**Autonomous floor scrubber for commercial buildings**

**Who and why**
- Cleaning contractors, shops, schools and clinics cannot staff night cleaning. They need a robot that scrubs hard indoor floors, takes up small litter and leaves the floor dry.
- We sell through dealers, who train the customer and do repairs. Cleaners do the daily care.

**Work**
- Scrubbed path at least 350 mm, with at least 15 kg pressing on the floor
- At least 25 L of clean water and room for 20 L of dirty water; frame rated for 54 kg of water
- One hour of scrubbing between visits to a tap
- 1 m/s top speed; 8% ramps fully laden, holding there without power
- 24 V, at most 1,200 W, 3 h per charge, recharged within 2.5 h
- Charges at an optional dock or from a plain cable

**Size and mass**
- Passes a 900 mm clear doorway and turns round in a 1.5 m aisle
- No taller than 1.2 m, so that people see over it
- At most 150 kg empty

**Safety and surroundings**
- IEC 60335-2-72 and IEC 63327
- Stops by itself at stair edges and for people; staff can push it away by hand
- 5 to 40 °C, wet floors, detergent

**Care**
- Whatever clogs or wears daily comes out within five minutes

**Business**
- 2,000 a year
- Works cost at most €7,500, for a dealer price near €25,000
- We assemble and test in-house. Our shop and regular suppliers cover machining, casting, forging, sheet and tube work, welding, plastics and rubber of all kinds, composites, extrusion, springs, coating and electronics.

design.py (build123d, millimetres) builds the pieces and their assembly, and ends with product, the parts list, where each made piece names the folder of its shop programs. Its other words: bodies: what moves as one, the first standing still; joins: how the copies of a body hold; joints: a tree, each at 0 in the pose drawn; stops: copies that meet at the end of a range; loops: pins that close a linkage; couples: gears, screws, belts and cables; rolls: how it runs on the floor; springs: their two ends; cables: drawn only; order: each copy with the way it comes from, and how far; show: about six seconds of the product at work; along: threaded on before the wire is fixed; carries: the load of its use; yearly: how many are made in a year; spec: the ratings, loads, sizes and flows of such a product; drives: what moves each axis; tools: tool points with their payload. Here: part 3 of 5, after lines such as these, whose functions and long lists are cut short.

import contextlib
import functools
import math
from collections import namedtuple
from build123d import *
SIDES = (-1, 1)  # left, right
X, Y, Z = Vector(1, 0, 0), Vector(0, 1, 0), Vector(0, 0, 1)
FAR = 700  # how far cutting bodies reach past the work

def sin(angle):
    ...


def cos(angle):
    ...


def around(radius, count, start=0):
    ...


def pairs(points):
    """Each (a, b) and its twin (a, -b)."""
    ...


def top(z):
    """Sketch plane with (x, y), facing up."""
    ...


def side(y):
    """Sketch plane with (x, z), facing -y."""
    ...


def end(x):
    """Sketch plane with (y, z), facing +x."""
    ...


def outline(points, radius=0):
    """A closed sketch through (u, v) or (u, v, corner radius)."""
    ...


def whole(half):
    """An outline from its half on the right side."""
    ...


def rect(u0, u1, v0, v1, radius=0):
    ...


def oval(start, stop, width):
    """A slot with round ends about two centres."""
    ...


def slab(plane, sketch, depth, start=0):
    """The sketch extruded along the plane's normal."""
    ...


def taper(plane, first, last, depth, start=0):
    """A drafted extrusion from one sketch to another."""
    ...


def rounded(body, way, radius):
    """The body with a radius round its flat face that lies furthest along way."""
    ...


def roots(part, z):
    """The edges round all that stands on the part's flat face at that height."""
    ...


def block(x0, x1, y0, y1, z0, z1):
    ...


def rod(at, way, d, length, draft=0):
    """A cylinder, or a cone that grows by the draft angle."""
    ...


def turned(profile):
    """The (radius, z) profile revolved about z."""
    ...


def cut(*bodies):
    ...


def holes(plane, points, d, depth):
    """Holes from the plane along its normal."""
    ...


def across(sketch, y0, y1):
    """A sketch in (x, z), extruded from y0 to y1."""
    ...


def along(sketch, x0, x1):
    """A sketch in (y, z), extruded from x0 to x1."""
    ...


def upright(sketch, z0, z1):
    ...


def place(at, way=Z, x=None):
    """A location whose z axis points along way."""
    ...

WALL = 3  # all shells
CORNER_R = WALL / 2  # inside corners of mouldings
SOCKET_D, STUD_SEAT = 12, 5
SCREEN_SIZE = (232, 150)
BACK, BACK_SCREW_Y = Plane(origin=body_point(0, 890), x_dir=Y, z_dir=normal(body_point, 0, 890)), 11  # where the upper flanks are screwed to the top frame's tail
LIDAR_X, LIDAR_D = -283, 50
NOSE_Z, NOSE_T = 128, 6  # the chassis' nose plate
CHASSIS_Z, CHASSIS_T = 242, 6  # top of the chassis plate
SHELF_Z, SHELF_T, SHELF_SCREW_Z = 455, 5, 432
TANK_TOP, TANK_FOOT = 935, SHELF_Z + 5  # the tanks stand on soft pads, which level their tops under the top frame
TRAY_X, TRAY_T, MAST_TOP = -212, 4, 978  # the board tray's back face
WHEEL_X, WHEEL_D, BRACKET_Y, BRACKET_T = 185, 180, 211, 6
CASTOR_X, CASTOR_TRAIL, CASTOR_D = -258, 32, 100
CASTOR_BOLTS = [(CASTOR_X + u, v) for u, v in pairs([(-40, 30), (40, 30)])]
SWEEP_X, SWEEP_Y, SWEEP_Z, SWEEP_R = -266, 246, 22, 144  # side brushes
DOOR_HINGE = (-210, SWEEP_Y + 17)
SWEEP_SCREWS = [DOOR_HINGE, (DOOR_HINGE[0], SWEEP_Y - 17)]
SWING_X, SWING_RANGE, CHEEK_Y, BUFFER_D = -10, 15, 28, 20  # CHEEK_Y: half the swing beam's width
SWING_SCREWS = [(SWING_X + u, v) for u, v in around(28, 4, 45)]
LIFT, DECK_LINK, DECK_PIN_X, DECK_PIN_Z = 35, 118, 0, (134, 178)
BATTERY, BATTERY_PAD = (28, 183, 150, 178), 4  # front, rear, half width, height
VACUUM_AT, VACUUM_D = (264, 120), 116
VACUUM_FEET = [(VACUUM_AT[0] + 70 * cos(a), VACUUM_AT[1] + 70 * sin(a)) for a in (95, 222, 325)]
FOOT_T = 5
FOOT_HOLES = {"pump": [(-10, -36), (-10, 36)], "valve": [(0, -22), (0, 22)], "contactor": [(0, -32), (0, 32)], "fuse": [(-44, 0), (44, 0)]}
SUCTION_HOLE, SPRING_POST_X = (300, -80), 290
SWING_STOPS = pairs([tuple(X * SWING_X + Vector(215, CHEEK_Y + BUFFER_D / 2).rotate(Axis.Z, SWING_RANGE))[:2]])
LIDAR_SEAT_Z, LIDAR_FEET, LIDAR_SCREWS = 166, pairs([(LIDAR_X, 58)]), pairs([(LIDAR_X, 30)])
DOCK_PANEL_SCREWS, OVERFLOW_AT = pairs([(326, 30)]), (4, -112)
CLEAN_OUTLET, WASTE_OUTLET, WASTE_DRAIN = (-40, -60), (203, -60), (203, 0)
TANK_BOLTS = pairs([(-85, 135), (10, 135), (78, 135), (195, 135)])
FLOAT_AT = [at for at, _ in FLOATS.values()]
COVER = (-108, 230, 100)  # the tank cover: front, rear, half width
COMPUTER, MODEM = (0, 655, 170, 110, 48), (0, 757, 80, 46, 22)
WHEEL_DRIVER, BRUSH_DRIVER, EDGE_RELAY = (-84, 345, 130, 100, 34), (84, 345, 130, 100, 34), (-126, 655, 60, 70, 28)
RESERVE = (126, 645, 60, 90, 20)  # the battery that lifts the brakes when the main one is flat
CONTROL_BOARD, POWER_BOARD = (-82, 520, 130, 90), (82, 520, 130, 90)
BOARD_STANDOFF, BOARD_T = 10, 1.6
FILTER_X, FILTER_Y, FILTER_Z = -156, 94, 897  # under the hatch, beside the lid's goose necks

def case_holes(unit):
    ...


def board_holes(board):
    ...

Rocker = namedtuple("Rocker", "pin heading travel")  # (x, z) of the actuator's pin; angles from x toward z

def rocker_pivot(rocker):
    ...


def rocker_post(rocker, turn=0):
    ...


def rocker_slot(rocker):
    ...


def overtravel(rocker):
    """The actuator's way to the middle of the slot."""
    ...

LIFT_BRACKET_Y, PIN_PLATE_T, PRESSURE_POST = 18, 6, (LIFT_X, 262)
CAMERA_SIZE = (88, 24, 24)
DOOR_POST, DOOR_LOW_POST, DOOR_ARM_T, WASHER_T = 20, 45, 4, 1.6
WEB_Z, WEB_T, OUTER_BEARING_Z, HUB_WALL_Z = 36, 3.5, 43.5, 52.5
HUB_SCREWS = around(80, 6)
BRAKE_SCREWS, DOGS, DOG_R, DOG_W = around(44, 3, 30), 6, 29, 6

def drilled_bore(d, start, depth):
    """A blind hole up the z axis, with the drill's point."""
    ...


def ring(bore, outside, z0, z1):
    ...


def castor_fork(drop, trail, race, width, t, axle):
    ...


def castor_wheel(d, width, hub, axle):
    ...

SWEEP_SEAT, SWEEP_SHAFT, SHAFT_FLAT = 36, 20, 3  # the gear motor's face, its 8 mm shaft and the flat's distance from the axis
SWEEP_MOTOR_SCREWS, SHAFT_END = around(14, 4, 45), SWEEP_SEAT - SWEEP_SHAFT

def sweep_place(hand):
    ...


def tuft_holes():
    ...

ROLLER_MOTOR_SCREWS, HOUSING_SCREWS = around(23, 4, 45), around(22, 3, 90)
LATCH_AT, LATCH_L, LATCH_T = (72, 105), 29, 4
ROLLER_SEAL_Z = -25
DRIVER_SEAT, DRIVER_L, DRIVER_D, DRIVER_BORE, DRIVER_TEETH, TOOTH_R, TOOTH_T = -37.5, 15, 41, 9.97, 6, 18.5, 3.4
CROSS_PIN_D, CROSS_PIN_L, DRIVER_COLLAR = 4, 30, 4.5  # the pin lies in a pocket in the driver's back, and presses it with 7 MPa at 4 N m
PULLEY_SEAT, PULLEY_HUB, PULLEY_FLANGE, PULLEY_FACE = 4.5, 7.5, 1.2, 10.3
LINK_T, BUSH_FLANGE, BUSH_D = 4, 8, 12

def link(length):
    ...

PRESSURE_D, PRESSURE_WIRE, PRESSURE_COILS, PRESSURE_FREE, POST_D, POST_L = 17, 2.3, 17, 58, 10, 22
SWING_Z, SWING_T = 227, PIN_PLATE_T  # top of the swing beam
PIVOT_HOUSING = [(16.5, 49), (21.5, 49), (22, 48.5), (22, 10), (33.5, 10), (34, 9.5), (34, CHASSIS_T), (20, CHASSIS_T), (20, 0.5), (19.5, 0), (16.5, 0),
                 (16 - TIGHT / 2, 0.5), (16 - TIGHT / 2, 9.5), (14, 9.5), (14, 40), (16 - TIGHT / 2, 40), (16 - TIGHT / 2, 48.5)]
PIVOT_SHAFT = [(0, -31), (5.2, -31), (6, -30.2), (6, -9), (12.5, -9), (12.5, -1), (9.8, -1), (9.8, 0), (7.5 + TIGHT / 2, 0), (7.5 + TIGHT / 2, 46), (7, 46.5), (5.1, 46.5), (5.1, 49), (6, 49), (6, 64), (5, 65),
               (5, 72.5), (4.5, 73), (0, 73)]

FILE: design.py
PIVOT_FLATS, PIVOT_FLATS_Z = 8, 66  # a spanner holds the shaft here while either nut is tightened
PIVOT_SLEEVE = [(7.75, 9), (9.7, 9), (10, 9.3), (10, 39.7), (9.7, 40), (7.75, 40)]  # it carries the nut's clamp past the balls
ARM_X, ARM_L, ARM_Z = 190, 150, (93.5, 138.5)  # the lift links' front pins
HOLDER_X, HOLDER_Z = ARM_X + math.sqrt(ARM_L ** 2 - (LIFT / 2) ** 2), [z - LIFT / 2 for z in ARM_Z]
PULL_X, PULL_Z = 20, 197  # the actuator's rear pin
SQUEEGEE_ROCKER = Rocker((PULL_X, PULL_Z), 90, 28)
SWING_TAIL = 215
ARC_X, ARC_R, ARC_ANGLE = -88, 480, 44  # the beam's middle line
BEAM_W, BEAM_Z, GROOVE_R, DUCT_W = 42, (30, 56), 15, 18.4  # as wide at its tips as in the middle
BLADE_T, BLADE_HEAD, BLADE_NECK = 3, (6.4, 4.6), 42
BLADE_PRESS = 3
HOLDER_T, KNOB_ANGLE, CASTOR_ANGLES = 4, 10, (15, 18.5)
SUCTION_Y, PORT_D, PORT_WALL, PORT_L, PORT_LEAN, PORT_TURN = 9.5, 40, 2, 48, 35, 255
TRAIL_D, TRAIL_OFFSET, TRAIL_R = 36, 14, ARC_R + 58


def make_pivot_housing():
    with BuildPart() as housing:
        add(turned(PIVOT_HOUSING))
        holes(top(CHASSIS_T), [(x - SWING_X, y) for x, y in SWING_SCREWS], 5.5, 6)
    return housing.part


def make_pivot_shaft():
    with BuildPart() as shaft:
        add(turned(PIVOT_SHAFT))
        cut(*(block(-6, 6, s * PIVOT_FLATS / 2, s * 6, PIVOT_FLATS_Z, PIVOT_SHAFT[-1][1]) for s in SIDES))
    return shaft.part


def make_pivot_sleeve():
    with BuildPart() as sleeve:
        add(turned(PIVOT_SLEEVE))
    return sleeve.part


def make_swing_beam():
    t = SWING_T
    with BuildPart() as beam:
        add(upright(rect(SWING_X - 24, SWING_TAIL, -CHEEK_Y, CHEEK_Y, 3), SWING_Z - t, SWING_Z))
        holes(top(SWING_Z - t), [(SWING_X, 0)], 12.2, t)
        holes(top(SWING_Z - t), [(SWING_TAIL - 10, 0)], 6.6, t)
    return beam.part


def make_swing_cheek():
    t, roof, pivot = SWING_T, SWING_Z - SWING_T, rocker_pivot(SQUEEGEE_ROCKER)
    with BuildPart() as cheek:
        add(across(outline([(SWING_X - 20, roof), (SWING_X - 32, 190, 12), (SWING_X - 28, 170, 10), (pivot.X - 8, pivot.Y - 12, 10), (135, pivot.Y - 12, 30), (ARM_X - 14, ARM_Z[0] - 14, 8), (ARM_X + 14, ARM_Z[0] - 14, 8),
                            (SWING_TAIL - 4, roof)]), -t / 2, t / 2))
        cut(across(rocker_slot(SQUEEGEE_ROCKER), -t, t))
        holes(side(t / 2), [*((ARM_X, z) for z in ARM_Z), (pivot.X, pivot.Y)], 6, t)
    return cheek.part


def make_squeegee_link():
    return link(ARM_L)


def make_squeegee_crank():
    y0, y1, pivot = -CHEEK_Y - BUSH_FLANGE - LINK_T, -CHEEK_Y - BUSH_FLANGE, (ARM_X, ARM_Z[1])
    with BuildPart() as crank:
        add(across(oval(pivot, (HOLDER_X, HOLDER_Z[1]), 20), y0, y1))
        add(across(oval(pivot, (ARM_X, PULL_Z), 20), y0, y1))
        add(across(outline([pivot, (ARM_X + 60, ARM_Z[1]), (ARM_X, PULL_Z - 5)]), y0, y1))
        holes(side(y1), [pivot, (HOLDER_X, HOLDER_Z[1])], BUSH_D, LINK_T)
        holes(side(y1), [(ARM_X, PULL_Z)], 6, LINK_T)
    return crank.part


def on_arc(angle, r=ARC_R):
    return ARC_X + r * cos(angle), r * sin(angle)


def arched(section, angle):
    """A section in (distance outside the middle line, z), run along the squeegee's arc."""
    start = Plane(origin=(*on_arc(-angle), 0), x_dir=(cos(angle), -sin(angle), 0), z_dir=(-sin(angle), -cos(angle), 0))
    return Solid.revolve(start * section, 2 * angle, Axis((ARC_X, 0, 0), Z))


def beam_section():
    low, high = BEAM_Z
    neck, head = BLADE_T / 2 + 0.15, BLADE_HEAD[0] / 2 + 0.2
    groove = lambda r: [(r - neck, low), (r - neck, BLADE_NECK), (r - head, BLADE_NECK), (r - head, BLADE_NECK + 5), (r + head, BLADE_NECK + 5), (r + head, BLADE_NECK), (r + neck, BLADE_NECK), (r + neck, low)]
    return [(-BEAM_W / 2, low), *groove(-GROOVE_R), (-DUCT_W / 2, low), (-DUCT_W / 2, high - 9), (DUCT_W / 2, high - 9), (DUCT_W / 2, low), *groove(GROOVE_R), (BEAM_W / 2, low), (BEAM_W / 2, high), (-BEAM_W / 2, high)]


def beam_end(hand):
    """z points out of the beam's end, y up."""
    a = hand * ARC_ANGLE
    return Plane(origin=(*on_arc(a), 0), x_dir=Vector(cos(a), sin(a), 0) * -hand, z_dir=Vector(-sin(a), cos(a), 0) * hand)


FLAP_SCREW_Z, FLAP_TAP = BEAM_Z[1] - 4.5, 12


def make_squeegee_beam():
    with BuildPart() as beam:
        add(arched(outline(beam_section()), ARC_ANGLE))
        roof = top(BEAM_Z[1] - 9)
        holes(roof, [(ARC_X + ARC_R, s * SUCTION_Y) for s in SIDES], 17, 9)
        holes(roof, [on_arc(s * KNOB_ANGLE) for s in SIDES], 8, 9)
        holes(roof, [on_arc(s * a) for s in SIDES for a in CASTOR_ANGLES], 5, 9)
        cut(*(drilled_bore(4, 0, FLAP_TAP).moved(place(beam_end(s).from_local_coords((0, FLAP_SCREW_Z, 0)), -beam_end(s).z_dir)) for s in SIDES))
    return beam.part


def blade_section(r):
    t, (wide, high) = BLADE_T / 2, BLADE_HEAD
    return outline([(r - t, 0), (r + t, 0), (r + t, BLADE_NECK), (r + wide / 2, BLADE_NECK), (r + wide / 2, BLADE_NECK + high), (r - wide / 2, BLADE_NECK + high), (r - wide / 2, BLADE_NECK), (r - t, BLADE_NECK)])


def make_rear_blade():
    with BuildPart() as blade:
        add(arched(blade_section(GROOVE_R), ARC_ANGLE - 0.02))
    return blade.part


def make_front_blade():
    with BuildPart() as blade:
        add(arched(blade_section(-GROOVE_R), ARC_ANGLE - 0.02))
        cut(*(block(0, FAR, y - 3, y + 3, 0, 8) for y in range(-270, 271, 60)))
    return blade.part


def make_end_flap():
    """Shuts the duct's end and keeps the blades in their grooves."""
    with BuildPart() as flap:
        add(slab(Plane.XY, outline([(-17, BLADE_PRESS), (17, BLADE_PRESS), (17, 30), (13.5, 34), (13.5, BEAM_Z[1] + 1, 2), (-13.5, BEAM_Z[1] + 1, 2), (-13.5, 34), (-17, 30)]), 3))
        holes(Plane.XY, [(0, FLAP_SCREW_Z)], 4.2, 3)
    return flap.part


def make_squeegee_holder():
    """The knobs' slots are open to the rear: a squeegee that is caught pulls out."""
    with BuildPart() as holder:
        add(upright(outline(whole([(HOLDER_X - 18, 42, 8), (362, 104, 8), (404, 104, 8), (420, 30, 20)])), BEAM_Z[1], BEAM_Z[1] + HOLDER_T))
        holes(top(BEAM_Z[1]), [(ARC_X + ARC_R, 0)], PORT_D - 2 * PORT_WALL, HOLDER_T)
        cut(*(upright(oval((x, y), (x + 50, y), 8.6), BEAM_Z[1], BEAM_Z[1] + HOLDER_T) for x, y in pairs([on_arc(KNOB_ANGLE)])))
    return holder.part


def make_holder_lug():
    foot = BEAM_Z[1] + HOLDER_T
    with BuildPart() as lug:
        add(across(outline([(HOLDER_X - 13, foot), (HOLDER_X + 22, foot), (HOLDER_X + 12, HOLDER_Z[1] + 12, 10), (HOLDER_X - 13, HOLDER_Z[1] + 12, 10)]), -SWING_T / 2, SWING_T / 2))
        holes(side(SWING_T / 2), [(HOLDER_X, z) for z in HOLDER_Z], 6, SWING_T)
    return lug.part


def port_place():
    return Location((ARC_X + ARC_R, 0, BEAM_Z[1] + HOLDER_T)) * Rot(0, 0, PORT_TURN) * Rot(0, PORT_LEAN, 0)


def make_suction_port():
    with BuildPart() as port:
        add(ring(PORT_D - 2 * PORT_WALL, PORT_D, -30, PORT_L))
        split(bisect_by=Plane(origin=(0, 0, 0), z_dir=(-sin(PORT_LEAN), 0, cos(PORT_LEAN))))
    return port.part


def make_hand_knob():
    with BuildPart() as knob:
        with BuildSketch(top(12)):
            Circle(20)
            with PolarLocations(23, 6):
                Circle(7.5, mode=Mode.SUBTRACT)
        extrude(amount=13)
        add([rod((0, 0, 0), Z, 18, 12), rod((0, 0, -14), Z, 8, 14)])
    return knob.part


def trail_place(hand):
    """x points outward between the lug's two screws."""
    return Location((ARC_X, 0, BEAM_Z[1])) * Rot(0, 0, hand * sum(CASTOR_ANGLES) / 2)


def make_castor_lug():
    spread = (CASTOR_ANGLES[1] - CASTOR_ANGLES[0]) / 2
    with BuildPart() as lug:
        add(upright(outline(whole([(ARC_R - 11, 25, 5), (ARC_R + 14, 25, 10), (TRAIL_R + 12, 10, 8)])), 0, 4))
        holes(Plane.XY, pairs([(ARC_R * cos(spread), ARC_R * sin(spread))]), 5.5, 4)
        holes(Plane.XY, [(TRAIL_R, 0)], 8.4, 4)
    return lug.part


def make_trail_stem():
    with BuildPart() as stem:
        add(turned([(0, -4.3), (13, -4.3), (13, 0), (4, 0), (4, 15), (0, 15)]))
    return stem.part


def make_trail_fork():
    return castor_fork(BEAM_Z[1] - BLADE_PRESS - TRAIL_D / 2, TRAIL_OFFSET, 27.5, 17, 1.5, 5)


def make_trail_wheel():
    return castor_wheel(TRAIL_D, 14, 17, 5)


SPRING_D, SPRING_WIRE, SPRING_FREE = 12, 1.2, 52
SPRING_L = SPRING_POST_X - POST_D / 2 - SWING_TAIL


def make_centring_spring():
    return ring(SPRING_D - 2 * SPRING_WIRE, SPRING_D, 0, SPRING_L)


# ---------------------------------------------------------------- water, all

TANK_WALL, TANK_HALF, TANK_R = 7, 168, 15
CLEAN_X, WASTE_X, STEP_X, STEP_Z = (-208, 42), (46, 238), -116, 775
CLEAN_MOUTH, WASTE_MOUTH, MOUTH_HALF, MOUTH_R = (-94, 20), (72, 212), 88, 16
RIBS_Z, RIB_R, RIB_DEPTH = (575, 695, 815), 30, 4
ELBOW_Y, ELBOW_Z, ELBOW_D, ELBOW_R = 48, 897, PORT_D, 28
TRANSFER_AT, RETURN_AT = (60, 500), (138, 807)  # (y, z)
FLOAT_HOLE, OVERFLOW_D, OVERFLOW_Z, TANK_PADS = 25, 20, 916, pairs([(-170, 120), (-30, 140), (84, 120), (196, 120)])


def tank_body(clean, inset=0):
    """Parted at y = 0; it shrinks away from its mould. The clean tank has a step for the filters."""
    x0, x1 = CLEAN_X if clean else WASTE_X
    low, high, r = TANK_FOOT + inset, TANK_TOP - inset, TANK_R - inset
    shoulder = [(STEP_X + inset, high, r), (STEP_X + inset, STEP_Z - inset, 8 + inset), (x0 + inset, STEP_Z - inset, r)] if clean else [(x0 + inset, high, r)]
    with BuildPart() as body:
        extrude(side(0) * outline([(x0 + inset, low, r), (x1 - inset, low, r), (x1 - inset, high, r), *shoulder]), amount=TANK_HALF - inset)
        fillet(body.faces().sort_by(Axis.Y)[0].edges(), r - 3)
        mirror(about=Plane.XZ)
        d, out = 2 * (RIB_R + inset), RIB_R - RIB_DEPTH
        for z in RIBS_Z[:2 if clean else 3]:
            cut(*(rod((x, -FAR, z), Y, d, 2 * FAR) for x in (x0 - out, x1 + out)))
            cut(*(rod((-FAR, s * (TANK_HALF + out), z), X, d, 2 * FAR) for s in SIDES))
    return body.part

def tank_holes(clean):
    roof = [((x, y, TANK_TOP), -Z, d, 9) for d, points in ((9, TANK_BOLTS), (FLOAT_HOLE, FLOAT_AT)) for x, y in points if (x < CLEAN_X[1]) == clean]
    if clean:
        return [*roof, ((*CLEAN_OUTLET, TANK_FOOT), Z, 20, 9), ((*OVERFLOW_AT, TANK_FOOT), Z, OVERFLOW_D, 9), ((CLEAN_X[1], *TRANSFER_AT), -X, 25, 9), ((STEP_X, *RETURN_AT), X, 14, 9)]
    return [*roof, ((*WASTE_OUTLET, TANK_FOOT), Z, 20, 9), ((*WASTE_DRAIN, TANK_FOOT), Z, 30, 9), ((WASTE_X[0], *TRANSFER_AT), X, 25, 9),
            *(((WASTE_X[1], s * ELBOW_Y, ELBOW_Z), -X, ELBOW_D, 9) for s in SIDES)]


def tank_mouth(clean, grow=0):
    x0, x1 = CLEAN_MOUTH if clean else WASTE_MOUTH
    return rect(x0 - grow, x1 + grow, -MOUTH_HALF - grow, MOUTH_HALF + grow, MOUTH_R + grow)


def tank(clean):
    with BuildPart() as part:
        add(tank_body(clean))
        cut(tank_body(clean, TANK_WALL))
        cut(upright(tank_mouth(clean), TANK_TOP - 9, TANK_TOP + 1), *(rod(Vector(at) - way, way, d, depth) for at, way, d, depth in tank_holes(clean)))
    return part.part


def make_clean_tank():
    return tank(True)


def make_waste_tank():
    return tank(False)


GASKET_T, GASKET_Z = 5, TANK_TOP - 1.5  # squeezed by 30% under vacuum


def make_cover_gasket():
    with BuildPart() as gasket:
        add(upright(rect(COVER[0] + 3, COVER[1] - 3, 3 - COVER[2], COVER[2] - 3, 22), 0, GASKET_T))
        cut(*(upright(tank_mouth(clean), 0, GASKET_T) for clean in (True, False)))
    return gasket.part


def make_tank_cover():
    """z = 0 is its underside; the skirt centres it in the top frame. The hollow rib is its grip, the thin ones bear the vacuum, and the hole vents the clean tank."""
    plan_at = lambda inset: rect(COVER[0] + inset, COVER[1] - inset, inset - COVER[2], COVER[2] - inset, 25 - inset)
    with BuildPart() as cover:
        add(taper(top(-3), plan_at(0), plan_at(0.2), 6))
        cut(rounded(slab(top(-3), plan_at(2.4), 3), Z, 1.2))
        add(rounded(taper(top(2), rect(30, 58, -55, 55, 10), rect(31, 57, -54, 54, 9), 22), Z, CORNER_R + WALL))
        add([taper(top(2), rect(56, COVER[1] - 6, y - 1, y + 1), rect(56, COVER[1] - 8, y - 0.8, y + 0.8), 11) for y in (-42, -14, 14, 42)])
        fillet(roots(cover, 3), 1.2)
        cut(rounded(taper(top(0), rect(33, 55, -52, 52, 7), rect(34, 54, -51, 51, 6), 21), Z, CORNER_R))
        holes(Plane.XY, [(sum(CLEAN_MOUTH) / 2, 0)], 3, 3)
    return cover.part


def lathed(profile):
    with BuildPart() as part:
        add(turned(profile))
    return part.part


def make_tank_insert():
    return lathed([(3, 0), (4.52, 0), (4.52, -16), (0, -16), (0, -14), (3, -14)])


def make_tank_pad():
    with BuildPart() as pad:
        add(upright(rect(-20, 20, -14, 14), 0, TANK_FOOT - SHELF_Z))
    return pad.part


def make_tank_outlet():
    """z = 0 is the tank floor's inner face."""
    return lathed([(3, -35), (4, -35), (4.5, -14), (10, -14), (10, 0), (16, 0), (16, 2), (7, 2), (7, -10), (3, -10)])


def make_strainer():
    """It is unscrewed by its wing, through the tank's mouth."""
    with BuildPart() as strainer:
        add([turned([(5, -8), (7, -8), (7, 2), (16, 2), (16, 44, 10), (0, 44), (0, 43), (15, 43, 9), (15, 4), (5, 4)]), block(-6, 6, -1.5, 1.5, 43.5, 60)])
        cut(*(rod((-20 * u, -20 * v, z), (u, v, 0), 5, 40) for u, v in around(1, 6)[:3] for z in (9, 18, 27)))
    return strainer.part


def make_overflow_pipe():
    """z = 0 is the tank's underside. Its mouth lies 16 above the fill switch's trip, and 19 under the tank's."""
    r, high = OVERFLOW_D / 2, OVERFLOW_Z - TANK_FOOT
    return lathed([(r - 2, -28), (r - 0.5, -28), (r, -3), (r + 5, -3), (r + 5, 0), (r, 0), (r, high), (r - 2, high)])


def make_drain_spud():
    return lathed([(11, -35), (12.5, -35), (13, -12), (15, -12), (15, 0), (17.5, 0), (17.5, 2.3), (11, 2.3)])


def make_return_barb():
    return lathed([(3, -9), (7, -9), (7, 0), (10, 0), (10, 4), (4.5, 4), (4, 18), (3, 18)])


def make_transfer_sleeve():
    return lathed([(9, -20), (12.4, -20), (13, -18.5), (13, 0), (16, 0), (16, 3), (9, 3)])


def make_transfer_plug():
    return lathed([(6, -8), (8.8, -8), (9.5, -6), (9.5, 0), (13, 0), (13, 3), (3, 3), (3, 16, 2), (0, 16), (0, 0), (5.8, 0)])


SEAL_BORE, SEAL_RIM = 19, 2


def make_float_switch(length):
    """Its neck swells the seal in the tank's roof."""
    r = SEAL_BORE / 2 + 0.3
    return lathed([(0, -length), (5, -length), (5, 3 - length), (9, 3 - length), (9, 26 - length), (4, 26 - length), (4, -16), (r - 0.8, -16), (r, -12), (r, SEAL_RIM), (13, SEAL_RIM), (13, 6), (4, 6), (4, 12), (0, 12)])


def make_switch_seal():
    r = FLOAT_HOLE / 2
    return lathed([(SEAL_BORE / 2, -12), (r - 0.5, -12), (r + 0.3, -10), (r + 0.3, 0), (r + 3, 0), (r + 3, SEAL_RIM), (SEAL_BORE / 2, SEAL_RIM)])


STUB_D, SOCKET_X = 36, (-21, -TANK_WALL - 2)


def about_x(profile):
    return Location((0, 0, 0), (0, 90, 0)) * turned(profile)


def make_tank_elbow():
    """Its flange lies on the tank's back wall at x = 0; its outer leg hangs down, and its inner stub ends in a barb."""
    bore, stub, barb = ELBOW_D / 2 - 4, STUB_D / 2, SOCKET_X[0] - 0.2
    with BuildPart() as elbow:
        with BuildLine(Plane.XZ):
            FilletPolyline((2, 0), (40, 0), (40, -55), radius=ELBOW_R)
        with BuildSketch(end(2)):
            Circle(ELBOW_D / 2)
            Circle(bore, mode=Mode.SUBTRACT)
        sweep()
        add(about_x([(bore, barb - 4), (stub - 0.4, barb - 4), (stub + 0.5, barb), (stub, barb), (stub, SOCKET_X[1] + 0.2), (ELBOW_D / 2, SOCKET_X[1] + 0.2), (ELBOW_D / 2, 0), (23, 0), (23, 3), (bore, 3)]))
    return elbow.part


def socketed(d, low, high, wall):
    """A can that snaps onto an elbow's inner stub."""
    centre, (inner, outer) = -d / 2 - 12, SOCKET_X
    with BuildPart() as can:
        add([rod((centre, 0, low), Z, d, high - low), rod((centre, 0, 0), X, STUB_D + 4, outer - centre)])
        cut(rod((centre, 0, low + wall), Z, d - 2 * wall, high - low - 2 * wall), rod((centre, 0, 0), X, STUB_D + 2, -centre))
        add(about_x([(STUB_D / 2 + 0.1, inner), (STUB_D / 2 + 1.5, inner), (STUB_D / 2 + 1.5, outer), (STUB_D / 2 + 0.1, outer)]))
    return can.part


def make_filter_bag():
    return socketed(72, -210, 26, 1)


def make_float_cage():
    """The air goes in by the slots, up through the ball's seat, and over to the elbow. The full switch trips at z = 870; at 885 the ball shuts the seat, which lies at 905."""
    (inner, outer), centre, floor, seat, roof = SOCKET_X, -70, -90, 8, 29
    with BuildPart() as cage:
        add([rod((centre, 0, floor), Z, 56, roof - floor), block(centre, inner + 2, -22, 22, seat, roof), block(centre + 24, inner + 2, -22, 22, -22, roof), rod((inner, 0, 0), X, STUB_D + 4, outer - inner)])
        cut(rod((centre, 0, floor + 2), Z, 52, seat - floor - 2), rod((centre, 0, seat), Z, 32, 3), block(centre - 16, inner, -20, 20, seat + 2, roof - 2), block(centre + 28, inner, -20, 20, -20, roof - 2))
        cut(rod((inner, 0, 0), X, STUB_D + 0.2, -inner), *(Location((centre, 0, 0), (0, 0, a)) * block(0, 30, -5, 5, floor + 10, seat - 6) for a in range(80, 300, 40)))
        add(Solid.make_sphere(22.5, Plane(origin=(centre, 0, floor + 24))))
    return cage.part


FILTER_PORT = 48


def make_filter_head():
    """z = 0 is the line of its ports; its back is screwed to the board tray. The bowl hangs below it and stays full; the cartridge is drawn out upward, under the cap."""
    with BuildPart() as head:
        add([block(TRAY_X - FILTER_X, 0, -28, 28, -12, 12), rod((0, 0, -18), Z, 68, 30), rod((0, -FILTER_PORT, 0), Y, 9, 2 * FILTER_PORT)])
        cut(rod((0, 0, -18), Z, 60, 10), rod((0, 0, -18), Z, 52, 30), rod((0, 0, 2), Z, 56, 10), rod((0, -FILTER_PORT, 0), Y, 6, 2 * FILTER_PORT))
        holes(end(TRAY_X - FILTER_X), [(-20, 0), (20, 0)], 5, 14)
    return head.part


def make_filter_bowl():
    return lathed([(0, -112), (29, -112, 12), (30, -18), (30, -8), (27, -8), (26.5, -109, 9), (0, -109)])


def make_filter_cartridge():
    return lathed([(0, -100), (25, -100), (25, 2), (27.5, 2), (27.5, 4), (12, 4), (12, -96), (0, -96)])


def make_filter_cap():
    with BuildPart() as cap:
        add([turned([(24, 4), (28, 4), (28, 16, 1.5), (0, 16), (0, 13), (24, 13)]), across(rect(-22, 22, 14, 34, 2), -3, 3)])
    return cap.part


PUMP_PORTS = [(40, -14, 78), (40, 14, 78)]  # in, out


def make_pump():
    with BuildPart() as pump:
        add([upright(rect(-34, 14, -44, 44, 6), 0, FOOT_T), block(-28, 8, -14, 14, FOOT_T, 14), rod((-60, 0, 34), X, 46, 78), along(rect(-27, 27, 7, 61, 10), 18, 58)])
        add([rod((x, y, 58), Z, 9, z - 58) for x, y, z in PUMP_PORTS])
        cut(*(rod(port, -Z, 6, 25) for port in PUMP_PORTS))
        holes(Plane.XY, FOOT_HOLES["pump"], 5.5, FOOT_T)
    return pump.part


def make_valve():
    with BuildPart() as valve:
        add([upright(rect(-12, 12, -29, 29, 4), 0, FOOT_T), block(-18, 18, -13, 13, FOOT_T, 28), rod((-34, 0, 17), X, 9, 68), rod((0, 0, 28), Z, 28, 36)])
        cut(rod((-34, 0, 17), X, 6, 68))
        holes(Plane.XY, FOOT_HOLES["valve"], 5.5, FOOT_T)
    return valve.part


VACUUM_H = 165


def make_vacuum_motor():
    """z = 0 is the underside of its three ears; the intake points up."""
    r = VACUUM_D / 2
    feet = [(x - VACUUM_AT[0], y - VACUUM_AT[1]) for x, y in VACUUM_FEET]
    with BuildPart() as motor:
        add(turned([(0, 0), (48, 0), (48, 3), (42, 3), (42, 78), (r, 78), (r, 138, 8), (ELBOW_D / 2, 138), (ELBOW_D / 2, VACUUM_H), (16, VACUUM_H), (16, 120), (0, 120)]))
        add([upright(oval((0, 0), foot, 20), 0, 3) for foot in feet])
        holes(Plane.XY, feet, 6.6, 3)
    return motor.part


def make_muffler():
    return lathed([(20, 0), (35, 0), (35, -55, 4), (20, -55)])


# The drain hose hangs in a clip on the back, with its cap above the water. It is taken down, aimed and opened.
DRAIN_D, DRAIN_LEG, CLIP_T, CLIP_REACH = 30, (48, 62), 3, 26


def make_drain_elbow():
    """z = 0 is the panel's face; the outer leg points along x."""
    with BuildPart() as elbow:
        with BuildLine(Plane.XZ):
            FilletPolyline((0, 5), (0, DRAIN_LEG[1]), DRAIN_LEG, radius=22)
        with BuildSketch(top(5)):
            Circle(12.5)
            Circle(10.5, mode=Mode.SUBTRACT)
        sweep()
        add(turned([(10.5, -26), (12.5, -26), (12.5, -10), (16, -10), (16, 0), (20, 0), (20, 6), (10.5, 6)]))
    return elbow.part


def make_hose_clip():
    r = DRAIN_D / 2
    with BuildPart() as clip:
        add([upright(rect(-19, 19, -30, 8, 4), 0, CLIP_T), block(-6, 6, -30, -14, CLIP_T, CLIP_REACH - r), rod((0, -30, CLIP_REACH), Y, DRAIN_D + 5, 16)])
        cut(rod((0, -30, CLIP_REACH), Y, DRAIN_D, 16), block(0.8 - r, r - 0.8, -30, -14, CLIP_REACH, 2 * CLIP_REACH))
        holes(Plane.XY, [(s * BACK_SCREW_Y, 0) for s in SIDES], 4.5, CLIP_T)
    return clip.part


def make_drain_cap():
    return lathed([(10.5, -60), (12.5, -60), (12.5, -34), (DRAIN_D / 2, -34), (DRAIN_D / 2, -14), (19, -14), (19, 22, 3), (0, 22), (0, 18), (10.5, 18)])


def make_dock_port():
    return lathed([(3, -20), (4.5, -20), (4.5, -10), (8, -10), (8, 0), (11, 0), (11, 10), (7, 10), (7, 4), (3, 2)])


# ---------------------------------------------------------------- electrics

def make_battery():
    x0, x1, half, high = BATTERY
    with BuildPart() as battery:
        add(block(x0, x1, -half, half, 0, high))
        fillet(battery.edges(), 5)
        add([block(x0 - 16, x0 + 1, 60, 110, 130, 155), rod((x0 - 10, -60, 142), X, 16, 11)])  # power plug and CAN socket
    return battery.part


def cased(unit, fins):
    """A bought unit on the board tray: z = 0 is its back, y is up, and its plugs stand along the lower and upper edge."""
    y, z, wide, high, deep = unit
    with BuildPart() as case:
        add(upright(rect(-wide / 2, wide / 2, -high / 2 - 11, high / 2 + 11, 4), 0, 2))
        add(upright(rect(-wide / 2, wide / 2, -high / 2, high / 2, 3), 2, deep))
        if fins:
            cut(*(block(u - 3, u + 3, -high, high, deep - 8, deep) for u in range(-wide // 2 + 10, wide // 2 - 5, 10)))
        add([block(-wide / 2 + 22, wide / 2 - 22, s * high / 2, s * (high / 2 + 8), 8, 20) for s in SIDES])
        holes(Plane.XY, [(y - u, v - z) for u, v in case_holes(unit)], 4.5, 2)
    return case.part


def make_computer():
    return cased(COMPUTER, True)


def make_modem():
    with BuildPart() as modem:
        add(cased(MODEM, False))
        add([rod((s * 32, MODEM[3] / 2, 12), Y, 8, 50) for s in SIDES])
        cut(*(rod((0, s * (MODEM[3] / 2 + 6), 2), Z, 9, 30) for s in SIDES))
    return modem.part


def make_edge_relay():
    with BuildPart() as relay:
        add(cased(EDGE_RELAY, False))
        cut(*(rod((0, s * (EDGE_RELAY[3] / 2 + 6), 2), Z, 9, 30) for s in SIDES))
    return relay.part


def make_reserve_battery():
    with BuildPart() as reserve:
        add(cased(RESERVE, False))
        cut(*(rod((0, s * (RESERVE[3] / 2 + 6), 2), Z, 9, 30) for s in SIDES))
    return reserve.part


def make_wheel_driver():
    return cased(WHEEL_DRIVER, True)


def make_brush_driver():
    return cased(BRUSH_DRIVER, True)


def bare_board(board):
    y, z, wide, high = board
    with BuildPart() as plate:
        add(upright(rect(-wide / 2, wide / 2, -high / 2, high / 2), 0, BOARD_T))
        holes(Plane.XY, [(u - y, v - z) for u, v in board_holes(board)], 3.2, BOARD_T)
    return plate.part


def make_control_board():
    return bare_board(CONTROL_BOARD)


def make_power_board():
    return bare_board(POWER_BOARD)


def make_contactor():
    with BuildPart() as contactor:
        add([upright(oval(*FOOT_HOLES["contactor"], 18), 0, FOOT_T), rod((0, 0, 0), Z, 50, 56), *(rod((s * 13, 0, 56), Z, 8, 12) for s in SIDES)])
        holes(Plane.XY, FOOT_HOLES["contactor"], 5.5, FOOT_T)
    return contactor.part


def make_fuse_holder():
    with BuildPart() as fuse:
        add([upright(rect(-52, 52, -14, 14, 4), 0, FOOT_T), upright(rect(-36, 36, -14, 14, 3), FOOT_T, 24), *(rod((s * 25, 0, 24), Z, 8, 12) for s in SIDES)])
        holes(Plane.XY, FOOT_HOLES["fuse"], 5.5, FOOT_T)
    return fuse.part


def make_main_switch():
    with BuildPart() as switch:
        add(turned([(0, -34), (11, -34), (11, 0), (19, 0), (19, 6, 2), (0, 6)]))
        add(block(-4, 4, -16, 16, 6, 20))
    return switch.part


def make_charge_contact():
    return lathed([(0, -22), (3, -22), (3, -10), (6, -10), (6, 0), (14, 0), (14, 6, 2), (0, 6)])


def make_charger_socket():
    return lathed([(0, -24), (9, -24), (9, -14), (11, -14), (11, 0), (14, 0), (14, 3), (12.5, 3), (12.5, 12, 2), (0, 12)])


def make_lidar():
    with BuildPart() as lidar:
        add([upright(rect(-24, 24, -36, 36, 5), 0, 3), upright(rect(-25, 25, -25, 25, 6), 3, 23)])
        add(turned([(0, 23), (LIDAR_D / 2, 23), (LIDAR_D / 2, 38), (LIDAR_D / 2 - 1, 38), (LIDAR_D / 2 - 2, 67, 3), (0, 67)]))
        holes(Plane.XY, [(x - LIDAR_X, y) for x, y in LIDAR_SCREWS], 3.4, 3)
    return lidar.part


def make_depth_camera():
    """z = 0 is its glass."""
    wide, high, deep = CAMERA_SIZE
    with BuildPart() as camera:
        add(slab(Plane.XY, oval((high / 2 - wide / 2, 0), (wide / 2 - high / 2, 0), high), deep, -deep))
        holes(top(-1), [(-15, 0), (0, 0), (15, 0)], 9, 1)
        holes(top(-deep), [(u, 0) for u in (-30, -16, 16, 30)], 4, 9)
    return camera.part


def make_up_camera():
    return lathed([(0, -13), (5, -13), (5, 0), (11, 0), (11, 22), (7.5, 22), (7.5, 34, 2), (0, 34)])


def make_beacon_eye():
    return lathed([(0, -24), (7.95, -24), (7.95, 5, 2), (0, 5)])


def make_cliff_sensor():
    return lathed([(0, -14), (9, -14), (9, 0), (12, 0), (12, 16, 2), (0, 16)])


def make_screen():
    w, h = SCREEN_SIZE[0] / 2, SCREEN_SIZE[1] / 2
    with BuildPart() as screen:
        add([upright(rect(-w, w, -h, h, 5), 0, 4), upright(rect(-52, 52, -36, 36, 4), -16, 0)])
    return screen.part


def make_stop_body():
    return lathed([(0, -24), (9.02, -24), (9.02, -14), (11, -14), (11, 0), (14.7, 0), (14.7, 17), (7, 17), (7, 26), (0, 26)])


def make_stop_contacts():
    with BuildPart() as contacts:
        add(block(-12, 12, -19, 19, -47, -16))
        holes(top(-24), [(0, 0)], 18, 8)
    return contacts.part


def make_stop_head():
    return lathed([(0, 26), (12, 26), (15, 34), (15, 46, 4), (0, 46)])


def make_push_button():
    return lathed([(0, -28), (9.5, -28), (9.5, 0), (11, 0), (11, 1.5), (8, 2.5), (0, 2.5)])


STAY_EYE, STAY_TUBE, STAY_ROD, STAY_PISTON, STAY_OPEN = 4.8, 146, 141, 6, 265  # it works between 171 and 261


def stay_eye(way):
    return slab(Plane.XY, oval((0, 0), (way * 10, 0), 14), STAY_EYE, -STAY_EYE / 2).cut(rod((0, 0, -5), Z, 8.1, 10))


def make_stay_tube():
    with BuildPart() as tube:
        add([stay_eye(1), rod((14, 0, 0), X, 15, STAY_TUBE - 14)])
        cut(rod((18, 0, 0), X, 6.1, STAY_TUBE), rod((18, 0, 0), X, 12.1, STAY_OPEN - STAY_ROD + STAY_PISTON - 18))
    return tube.part


def make_stay_rod():
    with BuildPart() as piston:
        add([stay_eye(-1), rod((-14, 0, 0), -X, 6, STAY_ROD - 14), rod((-STAY_ROD, 0, 0), X, 12, STAY_PISTON)])
    return piston.part


# ---------------------------------------------------------------- standard parts; z = 0 is the face that bears on the work

HEADS = {3: (5.5, 2.5), 4: (7, 3), 5: (8.5, 4), 6: (10, 5), 8: (13, 6)}  # ISO 4762: head, key
BUTTON_HEADS = {4: 7.6, 5: 9.5, 6: 10.5}  # ISO 7380
NUTS = {6: (10, 5.2), 8: (13, 4)}  # ISO 4032 and ISO 4035: across flats, height
LOCK_NUTS = {6: (10, 5.2, 7), 8: (13, 6.8, 9.2), 12: (18, 10.8, 14.4), 16: (24, 14.8, 19.6)}  # ISO 7040: across flats, hexagon, height
PANEL_NUT = 4


def headed(profile, key, deep):
    with BuildPart() as screw:
        add(turned(profile))
        with BuildSketch(top(profile[-1][1])):
            RegularPolygon(key / 2, 6, major_radius=False)
        extrude(amount=-deep, mode=Mode.SUBTRACT)
    return screw.part


def make_screw(d, length):
    head, key = HEADS[d]
    return headed([(0, -length), (d * 0.38, -length), (d / 2, d * 0.12 - length), (d / 2, 0), (head / 2, 0), (head / 2, d * 0.9), (head * 0.45, d), (0, d)], key, d * 0.55)


def make_button_screw(d, length):
    r = BUTTON_HEADS[d] / 2
    return headed([(0, -length), (d * 0.38, -length), (d / 2, d * 0.12 - length), (d / 2, 0), (r, 0), (r, d * 0.08), (r * 0.9, d * 0.22), (r * 0.7, d * 0.41), (d * 0.39, d * 0.55), (0, d * 0.55)], HEADS[d][1] * 0.8, d * 0.35)


def make_tapping_screw(length):
    with BuildPart() as screw:
        add(turned([(0, -length), (0.5, -length), (2.4, 3.8 - length), (2.4, 0), (4.55, 0), (4.55, 2.3), (3, 3.9), (0, 3.9)]))
        cut(block(-2.4, 2.4, -0.5, 0.5, 1.8, 4), block(-0.5, 0.5, -2.4, 2.4, 1.8, 4))
    return screw.part


SHOULDER_THREAD = 11


def make_shoulder_screw(length):
    """Head and thread of ISO 7379; z = 0 is the end of its 8 mm shoulder."""
    return headed([(0, -SHOULDER_THREAD), (2.4, -SHOULDER_THREAD), (3, 0.6 - SHOULDER_THREAD), (3, 0), (4, 0), (4, length), (6.5, length), (6.5, length + 5.5), (0, length + 5.5)], 4, 3.3)


def make_set_screw():
    return headed([(0, -6), (1.4, -6), (2, -5.4), (2, 0), (0, 0)], 2, 2)


def hexagon(flats, d, length):
    with BuildPart() as part:
        with BuildSketch():
            RegularPolygon(flats / 2, 6, major_radius=False)
            Circle(d / 2, mode=Mode.SUBTRACT)
        extrude(amount=length)
    return part.part


def make_nut(d):
    return hexagon(NUTS[d][0], d, NUTS[d][1])


def make_lock_nut(d):
    flats, body, high = LOCK_NUTS[d]
    with BuildPart() as nut:
        add([hexagon(flats, d, body), turned([(d / 2, body), (flats * 0.47, body), (flats * 0.4, high), (d / 2, high)])])
    return nut.part


def make_washer():
    return ring(8.4, 16, 0, WASHER_T)


def make_wave_washer():
    return ring(8.4, 16, 0, 0.5)


def make_panel_nut(d):
    return hexagon(d + 5, d, PANEL_NUT)


def make_grommet(d, t):
    """z = 0 is the sheet's face."""
    return lathed([(d / 2 - 1.5, -t), (d / 2 + 0.2, -t), (d / 2 + 0.2, 0), (d / 2 + 2.5, 0), (d / 2 + 2.5, 2), (d / 2 - 1.5, 2)])


def make_standoff(d, length):
    return hexagon({3: 5.5, 4: 7, 6: 10}[d], d, length)


def make_board_standoff():
    with BuildPart() as standoff:
        add([hexagon(5.5, 3, BOARD_STANDOFF), rod((0, 0, -4), Z, 3, 6)])
    return standoff.part


def make_door_post():
    with BuildPart() as post:
        add([hexagon(13, 6, DOOR_LOW_POST), rod((0, 0, -16), Z, 6, 16 + DOOR_LOW_POST - 15)])
    return post.part


CAMERA_SPACER = 25


def make_camera_spacer():
    return ring(4.3, 9, 0, CAMERA_SPACER)


def make_battery_pad():
    return lathed([(0, -BATTERY_PAD), (12.6, -BATTERY_PAD), (15, 0), (0, 0)])


def make_magnet():
    return lathed([(0, 0), (5, 0), (5, 3), (0, 3)])


def make_buffer(length, upper_stud):
    """A rubber buffer with an M6 stud below z = 0, and maybe one on top."""
    with BuildPart() as buffer:
        add([rod((0, 0, 0), Z, BUFFER_D, length), rod((0, 0, -CHASSIS_T), Z, 6, CHASSIS_T + length + upper_stud)])
    return buffer.part


def make_shell_stud():
    """Its thread cuts into a boss; the ball snaps through a rubber socket."""
    neck = STUD_SEAT + CHASSIS_T
    with BuildPart() as ball:
        add(turned([(0, -14), (0.5, -14), (2.4, -10.2), (2.4, 0), (2.75, 0), (2.75, neck), (3.5, neck + 0.4), (3.5, neck + 2.5), (1.5, neck + 6), (0, neck + 6)]))
        add(hexagon(10, 4, STUD_SEAT - 2))
    return ball.part


def make_shell_socket():
    r = SOCKET_D / 2
    return lathed([(2.75, -CHASSIS_T), (r + 0.2, -CHASSIS_T), (r + 0.2, 0), (r + 2.5, 0), (r + 2.5, 2), (2.75, 2)])


def make_spring_post():
    return lathed([(0, -6), (3, -6), (3, 0), (POST_D / 2, 0), (POST_D / 2, POST_L - 3), (POST_D, POST_L - 3), (POST_D, POST_L), (0, POST_L)])


# ---------------------------------------------------------------- assembly: where each copy lies, in the order in which it is fitted

# Machine screws without a lock nut or a jam nut are set with threadlocker.
PLACES, BODIES, JOINS, ORDER = {}, {"frame": []}, [], []
JOINTS, LOOPS, COUPLES, STOPS, DRIVES, WHEELS, SPRINGS = [], [], [], [], [], [], []
BENCHES, MOVING = [ORDER], ["frame"]
HANDS = {-1: "left", 1: "right"}
DOOR_RANGE = 90


def xyz(*vector):
    return [round(v, 4) for v in Vector(*vector)]


@contextlib.contextmanager
def on(body):
    """What is fitted inside moves with that body."""
    MOVING.append(body)
    yield
    MOVING.pop()


@contextlib.contextmanager
def bench(group):
    """What is fitted inside is built aside, as a group."""
    BENCHES.append([])
    yield
    ORDER.append({"group": group, "steps": BENCHES.pop()})


def copy(kind, at=Location(), body=None, **joins):
    PLACES.setdefault(kind, []).append(at.location if isinstance(at, Plane) else at)
    name = f"{kind}-{len(PLACES[kind])}"
    BODIES.setdefault(body or MOVING[-1], []).append(name)
    JOINS.extend([name, other, how] for how, others in joins.items() for other in ([others] if isinstance(others, str) else others))
    return name


def put(names, *path, **more):
    """One step. The path leads from the place outward."""
    moves = {"path": [xyz(move) for move in path]} if len(path) > 1 else {"from": xyz(path[0].normalized()), "travel": round(path[0].length, 1)} if path else {}
    BENCHES[-1].append({"put": [names] if isinstance(names, str) else list(names), **moves, **more})


def fit(kind, at=Location(), *path, body=None, **joins):
    name = copy(kind, at, body, **joins)
    put(name, *path)
    return name


def screws(kind, plane, points=((0, 0),), *onward, body=None):
    """Their heads bear on the plane, which faces away from the work."""
    names = [copy(kind, plane.location * Location(point), body) for point in points]
    put(names, plane.z_dir * (float(kind.split("x")[-1]) + 3), *onward)
    return names


def panel_part(kind, plane, d, sheet, way_in=45, nut_in=40, *onward):
    """It goes through the sheet, and takes a nut from behind."""
    fit(kind, plane, plane.z_dir * way_in)
    fit(f"Panel nut M{d}", plane.offset(-sheet - PANEL_NUT), plane.z_dir * -nut_in, *onward)


def grommets(d, t, plane, points, sheet):
    put([copy(f"Grommet {d}x{t}", plane.location * Location(point), press=sheet) for point in points], plane.z_dir * 10)  # squeezed in and held by their groove


def below(z):
    """Sketch plane with (x, -y), facing down."""
    return Plane(origin=(0, 0, z), x_dir=X, z_dir=-Z)


def flank(hand, y):
    """Plane at |y| on that side, facing outward; its points come from wall()."""
    return Plane(origin=(0, hand * y, 0), x_dir=-X * hand, z_dir=Y * hand)


def wall(hand, points):
    return [(-hand * x, z) for x, z in points]


def ahead(x):
    """Sketch plane with (-y, z), facing forward."""
    return Plane(origin=(x, 0, 0), x_dir=-Y, z_dir=-X)


def bearing(number, at, way, inner, outer, shaft=None, seat=None):
    rings = [copy(f"Bearing {number} inner", at, inner, **({"press": shaft} if shaft else {})), copy(f"Bearing {number} outer", at, outer, **({"press": seat} if seat else {}))]
    put(rings, way)
    return rings


def hinge(name, base, at, axis, moves=None, **more):
    JOINTS.append({"name": name, "type": "hinge", "on": base, "moves": moves or name, "at": xyz(at), "axis": xyz(axis), **more})


def pinned(first, second, at):
    LOOPS.append({"between": [first, second], "at": xyz(at), "axis": xyz(Y)})


def spring(kind, start, stop, *path):
    """Start and stop are each a body and a point on it."""
    name = fit(kind, place(start[1], stop[1] - start[1]), *path)
    SPRINGS.append({"copy": name, "from": [start[0], xyz(start[1])], "to": [stop[0], xyz(stop[1])]})


def drive(joint, by, rated, peak, speed, **more):
    DRIVES.append({"joint": joint, "by": by, "rated": rated, "peak": peak, "speed": speed, **more})


UNDER_Z, NOSE_TOP = CHASSIS_Z - CHASSIS_T, NOSE_Z + NOSE_T


def fit_chassis():
    chassis = fit("Chassis plate")
    fit("Nose plate", Location(), -Z * 160, weld=chassis)
    for hand in SIDES:
        fit(f"Wheel bracket {HANDS[hand]}", Location(), -Z * 190, weld=chassis)


def fit_wheel(hand):
    wheel, out = f"{HANDS[hand]} wheel", Y * hand
    face = Plane(origin=(WHEEL_X, hand * BRACKET_Y, WHEEL_D / 2), x_dir=X * hand, z_dir=out)
    with on(wheel):
        with bench(f"{wheel} cover"):
            cover = fit("Hub cover", face)
            fit("Shaft seal", face.offset(2), -out * 12, press=cover)
            large, _ = bearing(6004, face.offset(9.5), out * 16, "frame", wheel, seat=cover)
        with bench(f"{wheel} hub"):
            hub = fit("Hub", face)
            bearing(6002, face.offset(OUTER_BEARING_Z), -out * 50, "frame", wheel, seat=hub)
            fit("Encoder ring", face, -out * 50, glue=hub)
            rotor = fit("Hub rotor", face, -out * 45, glue=hub)
            WHEELS.append([wheel, fit("Tyre", face, out * 50, glue=hub)])
    with bench(f"{wheel} stator"):
        stator = fit("Hub stator", face)
        put([copy("Brake body", face), copy("Brake disc", face, wheel)], -out * 30)
        screws("Screw M4x8", face.offset(WEB_Z + WEB_T), BRAKE_SCREWS)
        fit("Encoder head", face, out * 15, glue=stator)
    with bench(f"{wheel} motor"):
        axle = fit("Axle", face, press=[stator, large])
        put(f"@{wheel} stator", out * 45)
        put(f"@{wheel} cover", -out * 52)
        fit("Bearing spring", face, out * 12)
        put(f"@{wheel} hub", out * 50)
        screws("Button screw M4x10", Plane(origin=face.offset(4).origin, x_dir=face.x_dir, z_dir=-out), HUB_SCREWS, body=wheel)
    put(f"@{wheel} motor", out * 60)
    fit("Axle nut", place(face.offset(-BRACKET_T).origin, -out), -out * 26)
    hinge(wheel, "frame", face.offset(30).origin, -Y)
    drive(wheel, [stator, rotor], 13, 25, 640, brake=True)


def fit_castor(name, base, kinds, seat, trail, height):
    axle = seat + Vector(trail, 0, height - seat.Z)
    parts = [copy(kinds[0], Location(seat), base), copy(kinds[1], Location(seat), f"{name} fork"), copy(kinds[2], place(axle, Y), f"{name} wheel")]
    put(parts, -Z * (seat.Z + 20))
    hinge(f"{name} fork", base, seat, Z)
    hinge(f"{name} wheel", f"{name} fork", axle, -Y)
    return [f"{name} wheel", parts[2]]


def fit_front_castor():
    WHEELS.append(fit_castor("castor", "frame", ("Castor plate", "Castor fork", "Castor wheel"), Vector(CASTOR_X, 0, NOSE_Z), CASTOR_TRAIL, CASTOR_D / 2))
    for x, y in CASTOR_BOLTS:
        screws("Screw M8x20", below(NOSE_Z - 3), [(x, -y)], Y * y, -Z * 120)
    put([copy("Lock nut M8", Location((x, y, NOSE_TOP))) for x, y in CASTOR_BOLTS], Z * 14)


def fit_brush_drive(hand):
    brush, hub = f"{HANDS[hand]} brush", Plane(sweep_place(hand))
    with bench(f"{brush} drive"):
        fit("Brush bracket", Location((0, hand * SWEEP_Y, 0)))
        motor = [copy("Brush gear motor", hub.offset(SWEEP_SEAT)), copy("Brush motor shaft", hub.offset(SWEEP_SEAT), brush)]
        put(motor, hub.z_dir * 100)
        screws("Screw M3x8", Plane(origin=hub.offset(SWEEP_SEAT - 3).origin, x_dir=hub.x_dir, z_dir=-hub.z_dir), SWEEP_MOTOR_SCREWS)
    put(f"@{brush} drive", -Z * 160)
    screws("Screw M6x10", below(NOSE_Z - 3), [(SWEEP_SCREWS[1][0], -hand * SWEEP_SCREWS[1][1])])
    fit("Door post", place((DOOR_HINGE[0], hand * DOOR_HINGE[1], NOSE_Z - 3), -Z), -Z * 20)
    fit("Standoff M6x20", Location((DOOR_HINGE[0], hand * DOOR_HINGE[1], NOSE_TOP)), Z * 12)
    hinge(brush, "frame", hub.origin, hub.z_dir * hand)  # it sweeps inward
    drive(brush, motor, 1, 3, 660)


def fit_brush(hand):
    brush, at = f"{HANDS[hand]} brush", sweep_place(hand)
    with on(brush), bench(brush):
        hub = fit("Brush hub", at)
        fit("Brush magnet", at * Location((0, 0, SHAFT_END - 3)), -Z * 20, glue=hub, magnet=f"Brush motor shaft-{1 + (hand > 0)}")
        for root, way in tuft_holes():
            root = Plane(at * place(root, way, Z.cross(way)))
            fit("Tuft", root, root.z_dir * 22, snap=hub)  # the bead is fused after the tuft is pushed in
    put(f"@{brush}", -Z * 40)


def link_plane(start, stop, y, facing):
    """From one pin to the other, on the face at y."""
    return Plane(origin=(start[0], y, start[1]), x_dir=(stop[0] - start[0], 0, stop[1] - start[1]), z_dir=facing)


def pin(length, point, y, facing, body, plate=PIN_PLATE_T, *onward, screw_way=()):
    """A shoulder screw that is seated on the face at y, and locked by a nut behind the plate."""
    at = Vector(point[0], y, point[1])
    screw = fit(f"Shoulder screw 8x{length}", place(at, facing), facing * (length + SHOULDER_THREAD + 2), *onward, *screw_way, body=body)
    if plate:
        fit("Nut M6" if plate == PIN_PLATE_T else "Lock nut M6", place(at - facing * plate, -facing), facing * -8, *onward, body=body)
    return screw


FRICTION_L = 8


def friction_washers(seat, body):
    """A wave washer and a plain one under the head of a pivot screw, on a lever of 4 that lies on a washer."""
    wave = fit("Wave washer", seat.offset(WASHER_T + LATCH_T), seat.z_dir * 10, body=body)
    fit("Washer M8", seat.offset(FRICTION_L - WASHER_T), seat.z_dir * 10, body=body)
    return wave


def bushed(kind, body, at, plane, length):
    with on(body), bench(body):
        bar = fit(kind, at)
        put([copy("Link bush", plane.location * Location((u, 0)), press=bar) for u in (0, length)], plane.z_dir * -10)


def fit_lift(name, rocker, y, front, motor_side, stroke):
    """Rocker and actuator, for a plate whose face lies at y. The joint that bears the name is the rod's way in."""
    plane, link_y = Plane(origin=(rocker_pivot(rocker).X, y, rocker_pivot(rocker).Y), x_dir=(cos(rocker.heading), 0, sin(rocker.heading)), z_dir=-Y), y - BUSH_FLANGE - LINK_T
    with on(f"{name} rocker"):
        fit("Link bush", plane, Y * 10, press=fit("Rocker", plane))
    rear, front = (Vector(x, link_y - 6, z) for x, z in (rocker.pin, front))
    way = (front - rear).normalized()
    parts = [copy("Actuator housing", place(rear, way, motor_side), f"{name} actuator"), copy("Actuator rod", place(front, way, motor_side), f"{name} rod")]
    put(parts, -Y * 40)
    pin(12, rocker.pin, link_y, -Y, f"{name} rocker", LINK_T)
    hinge(f"{name} actuator", f"{name} rocker", rear, Y)
    JOINTS.append({"name": f"{name} lift", "type": "slide", "on": f"{name} actuator", "moves": f"{name} rod", "at": xyz(front), "axis": xyz(-way), "range": [-overtravel(rocker), stroke],
                   "after": {f"{name} rocker": 0}})  # once the tool has landed, rod and rocker move together; their ranges are given apart
    drive(f"{name} lift", parts, 500, 750, 10, brake=True)  # the screw locks itself and so acts as the brake


def pin_rocker(name, rocker, y, base, plate, post_length):
    pivot = rocker_pivot(rocker)
    pin(12, tuple(pivot), y, -Y, base)
    post = pin(post_length, tuple(rocker_post(rocker)), y - BUSH_FLANGE, Y, f"{name} rocker", LINK_T)
    hinge(f"{name} rocker", base, (pivot.X, y - 6, pivot.Y), -Y, range=[0, rocker.travel], after={f"{name} lift": -overtravel(rocker)}, holds_by="load")  # the floor moves it
    STOPS.extend({"joint": f"{name} rocker", "at": turn, "between": [post, plate]} for turn in (0, rocker.travel))


CRANK_TURN = 2 * math.degrees(math.asin(LIFT / 2 / ARM_L))
PULL_STROKE = round((PULL_Z - ARM_Z[1]) * sin(CRANK_TURN), 1)

def fit_squeegee_arm():
    foot, link_y = top(UNDER_Z).location * Location((SWING_X, 0)), -CHEEK_Y - BUSH_FLANGE - LINK_T
    with bench("squeegee pivot"):
        housing = fit("Pivot housing", foot)
        lower, _ = bearing(6002, foot, -Z * 12, "swing beam", "frame", seat=housing)
        shaft = fit("Pivot shaft", foot, -Z * 78, body="swing beam", press=lower)
        fit("Pivot sleeve", foot, Z * 68, body="swing beam")
        bearing(6002, foot * Location((0, 0, 40)), Z * 36, "swing beam", "frame", shaft, housing)
        fit("Lock nut M12", foot * Location((0, 0, 49)), Z * 28, body="swing beam")
    put("@squeegee pivot", Z * 90)
    screws("Screw M5x10", top(UNDER_Z + 10), SWING_SCREWS)
    buffers = [copy("Swing buffer", place((x, y, UNDER_Z), -Z)) for x, y in SWING_STOPS]
    put(buffers, -Z * 12)
    fit("Spring post", place((SPRING_POST_X, 0, UNDER_Z), -Z), -Z * 10)
    arms = {"squeegee crank": (-1, 1), "left lower arm": (-1, 0), "right upper arm": (1, 1), "right lower arm": (1, 0)}  # side, level
    for arm, (hand, level) in arms.items():
        plane = link_plane((ARM_X, ARM_Z[level]), (HOLDER_X, HOLDER_Z[level]), hand * CHEEK_Y, Y * hand)
        bushed(*(("Squeegee crank", arm, Location()) if arm == "squeegee crank" else ("Squeegee link", arm, plane)), plane, ARM_L)
    with bench("squeegee lift"):
        fit_lift("squeegee", SQUEEGEE_ROCKER, -CHEEK_Y, (ARM_X, PULL_Z), Z, PULL_STROKE)
        put("@squeegee crank", Y * 30)
        pin(12, (ARM_X, PULL_Z), link_y, -Y, "squeegee crank", LINK_T)
    sides = [Location((0, hand * (CHEEK_Y - SWING_T / 2))) for hand in SIDES]
    with on("squeegee"), bench("squeegee holder"):
        holder = fit("Squeegee holder")
        put([copy("Holder lug", at, weld=holder) for at in sides], Z * 20)
        fit("Suction port", port_place(), Z * 20, weld=holder)
    with bench("squeegee arm"):
        beam = fit("Swing beam", body="swing beam")
        cheeks = [copy("Swing cheek", at, "swing beam", weld=beam) for at in sides]
        put(cheeks, -Z * 20)
        put("@squeegee lift", -Y * 50)
        pin_rocker("squeegee", SQUEEGEE_ROCKER, -CHEEK_Y, "swing beam", cheeks[0], 16)
        put("@squeegee holder", X * 120)
        for arm, (hand, level) in arms.items():
            if arm != "squeegee crank":
                put(f"@{arm}", Y * hand * 50)
            pin(12, (ARM_X, ARM_Z[level]), hand * CHEEK_Y, Y * hand, "swing beam")
            pin(12, (HOLDER_X, HOLDER_Z[level]), hand * CHEEK_Y, Y * hand, "squeegee")
    put("@squeegee arm", -Z * 240)
    fit("Lock nut M12", place((SWING_X, 0, SWING_Z - SWING_T), -Z), -Z * 20, -X * 50, body="swing beam")
    hook = Vector(SWING_TAIL, 0, SWING_Z - SWING_T / 2)
    spring("Centring spring", ("swing beam", hook), ("frame", hook + X * SPRING_L), -Y * 60, -Z * 30)
    hinge("swing", "frame", (SWING_X, 0, UNDER_Z), Z, "swing beam", range=[-SWING_RANGE, SWING_RANGE])
    STOPS.extend({"joint": "swing", "at": s * SWING_RANGE, "between": [beam, buffer]} for s, buffer in zip(SIDES, buffers))
    for arm, (hand, level) in arms.items():
        hinge(arm, "swing beam", (ARM_X, hand * (CHEEK_Y + 6), ARM_Z[level]), -Y)
        rear = (HOLDER_X, hand * (CHEEK_Y + 6), HOLDER_Z[level])
        if arm == "squeegee crank":
            hinge("squeegee", arm, rear, Y)
        else:
            pinned(arm, "squeegee", rear)
    pinned("squeegee rod", "squeegee crank", (ARM_X, link_y - 6, PULL_Z))


def fit_squeegee():
    with on("squeegee"):
        with bench("squeegee"):
            fit("Squeegee beam")
            for blade in ("Front blade", "Rear blade"):
                put(copy(blade), -Z * 60, turn={"at": [ARC_X, 0, 0], "axis": xyz(Z), "angle": 2 * ARC_ANGLE + 2})
            for hand in SIDES:
                fit("End flap", beam_end(hand), beam_end(hand).z_dir * 10)
                screws("Button screw M4x10", beam_end(hand).offset(3), [(0, FLAP_SCREW_Z)])
                fit("Castor lug", trail_place(hand), Z * 10)
                screws("Screw M5x12", top(BEAM_Z[1] + 4), [on_arc(hand * a) for a in CASTOR_ANGLES])
                seat = (trail_place(hand) * Location((TRAIL_R, 0))).position
                fit_castor(f"{HANDS[hand]} trail", "squeegee", ("Trail stem", "Trail fork", "Trail wheel"), seat, TRAIL_OFFSET, TRAIL_D / 2 + BLADE_PRESS)
                fit("Lock nut M8", Location(seat + Z * 4), Z * 14)
        put("@squeegee", -Z * 2, X * 220)
        for hand in SIDES:
            fit("Hand knob", Location((*on_arc(hand * KNOB_ANGLE), BEAM_Z[1] + HOLDER_T)), Z * 18)


def roller_name(hand):
    """The roller that is driven on that side."""
    return "front roller" if hand > 0 else "rear roller"


def roller_end(group, face, roller, shaft_kind):
    seat = face.offset(DRIVER_SEAT)
    with bench(group):
        housing = fit("Bearing housing", face)
        inner, _ = bearing(6000, face.offset(-24), face.z_dir * -18, roller, "deck", seat=housing)
        shaft = fit(shaft_kind, face, face.z_dir * 64, body=roller, press=inner)
        bearing(6000, face.offset(-4), face.z_dir * 30, roller, "deck", shaft, housing)
        fit("Roller seal", place(face.offset(ROLLER_SEAL_Z).origin, -face.z_dir), face.z_dir * -35, press=housing)
        fit("Cross pin", place(seat.from_local_coords((0, -CROSS_PIN_L / 2, CROSS_PIN_D / 2)), face.y_dir), face.y_dir * 25, body=roller, press=shaft)
    put(f"@{group}", face.z_dir * 64)
    screws("Button screw M4x8", face.offset(4), HOUSING_SCREWS)
    fit("Roller driver", seat, face.z_dir * -22, -Z * 70, body=roller, press=shaft)


def fit_pulley(kind, face, flat, body):
    seat = face.offset(PULLEY_SEAT)
    name = fit(kind, seat, face.z_dir * 24, body=body)
    fit("Set screw M4x6", place(seat.from_local_coords((flat + 6, 0, PULLEY_HUB / 2)), face.x_dir), face.x_dir * 14, body=body)
    return name
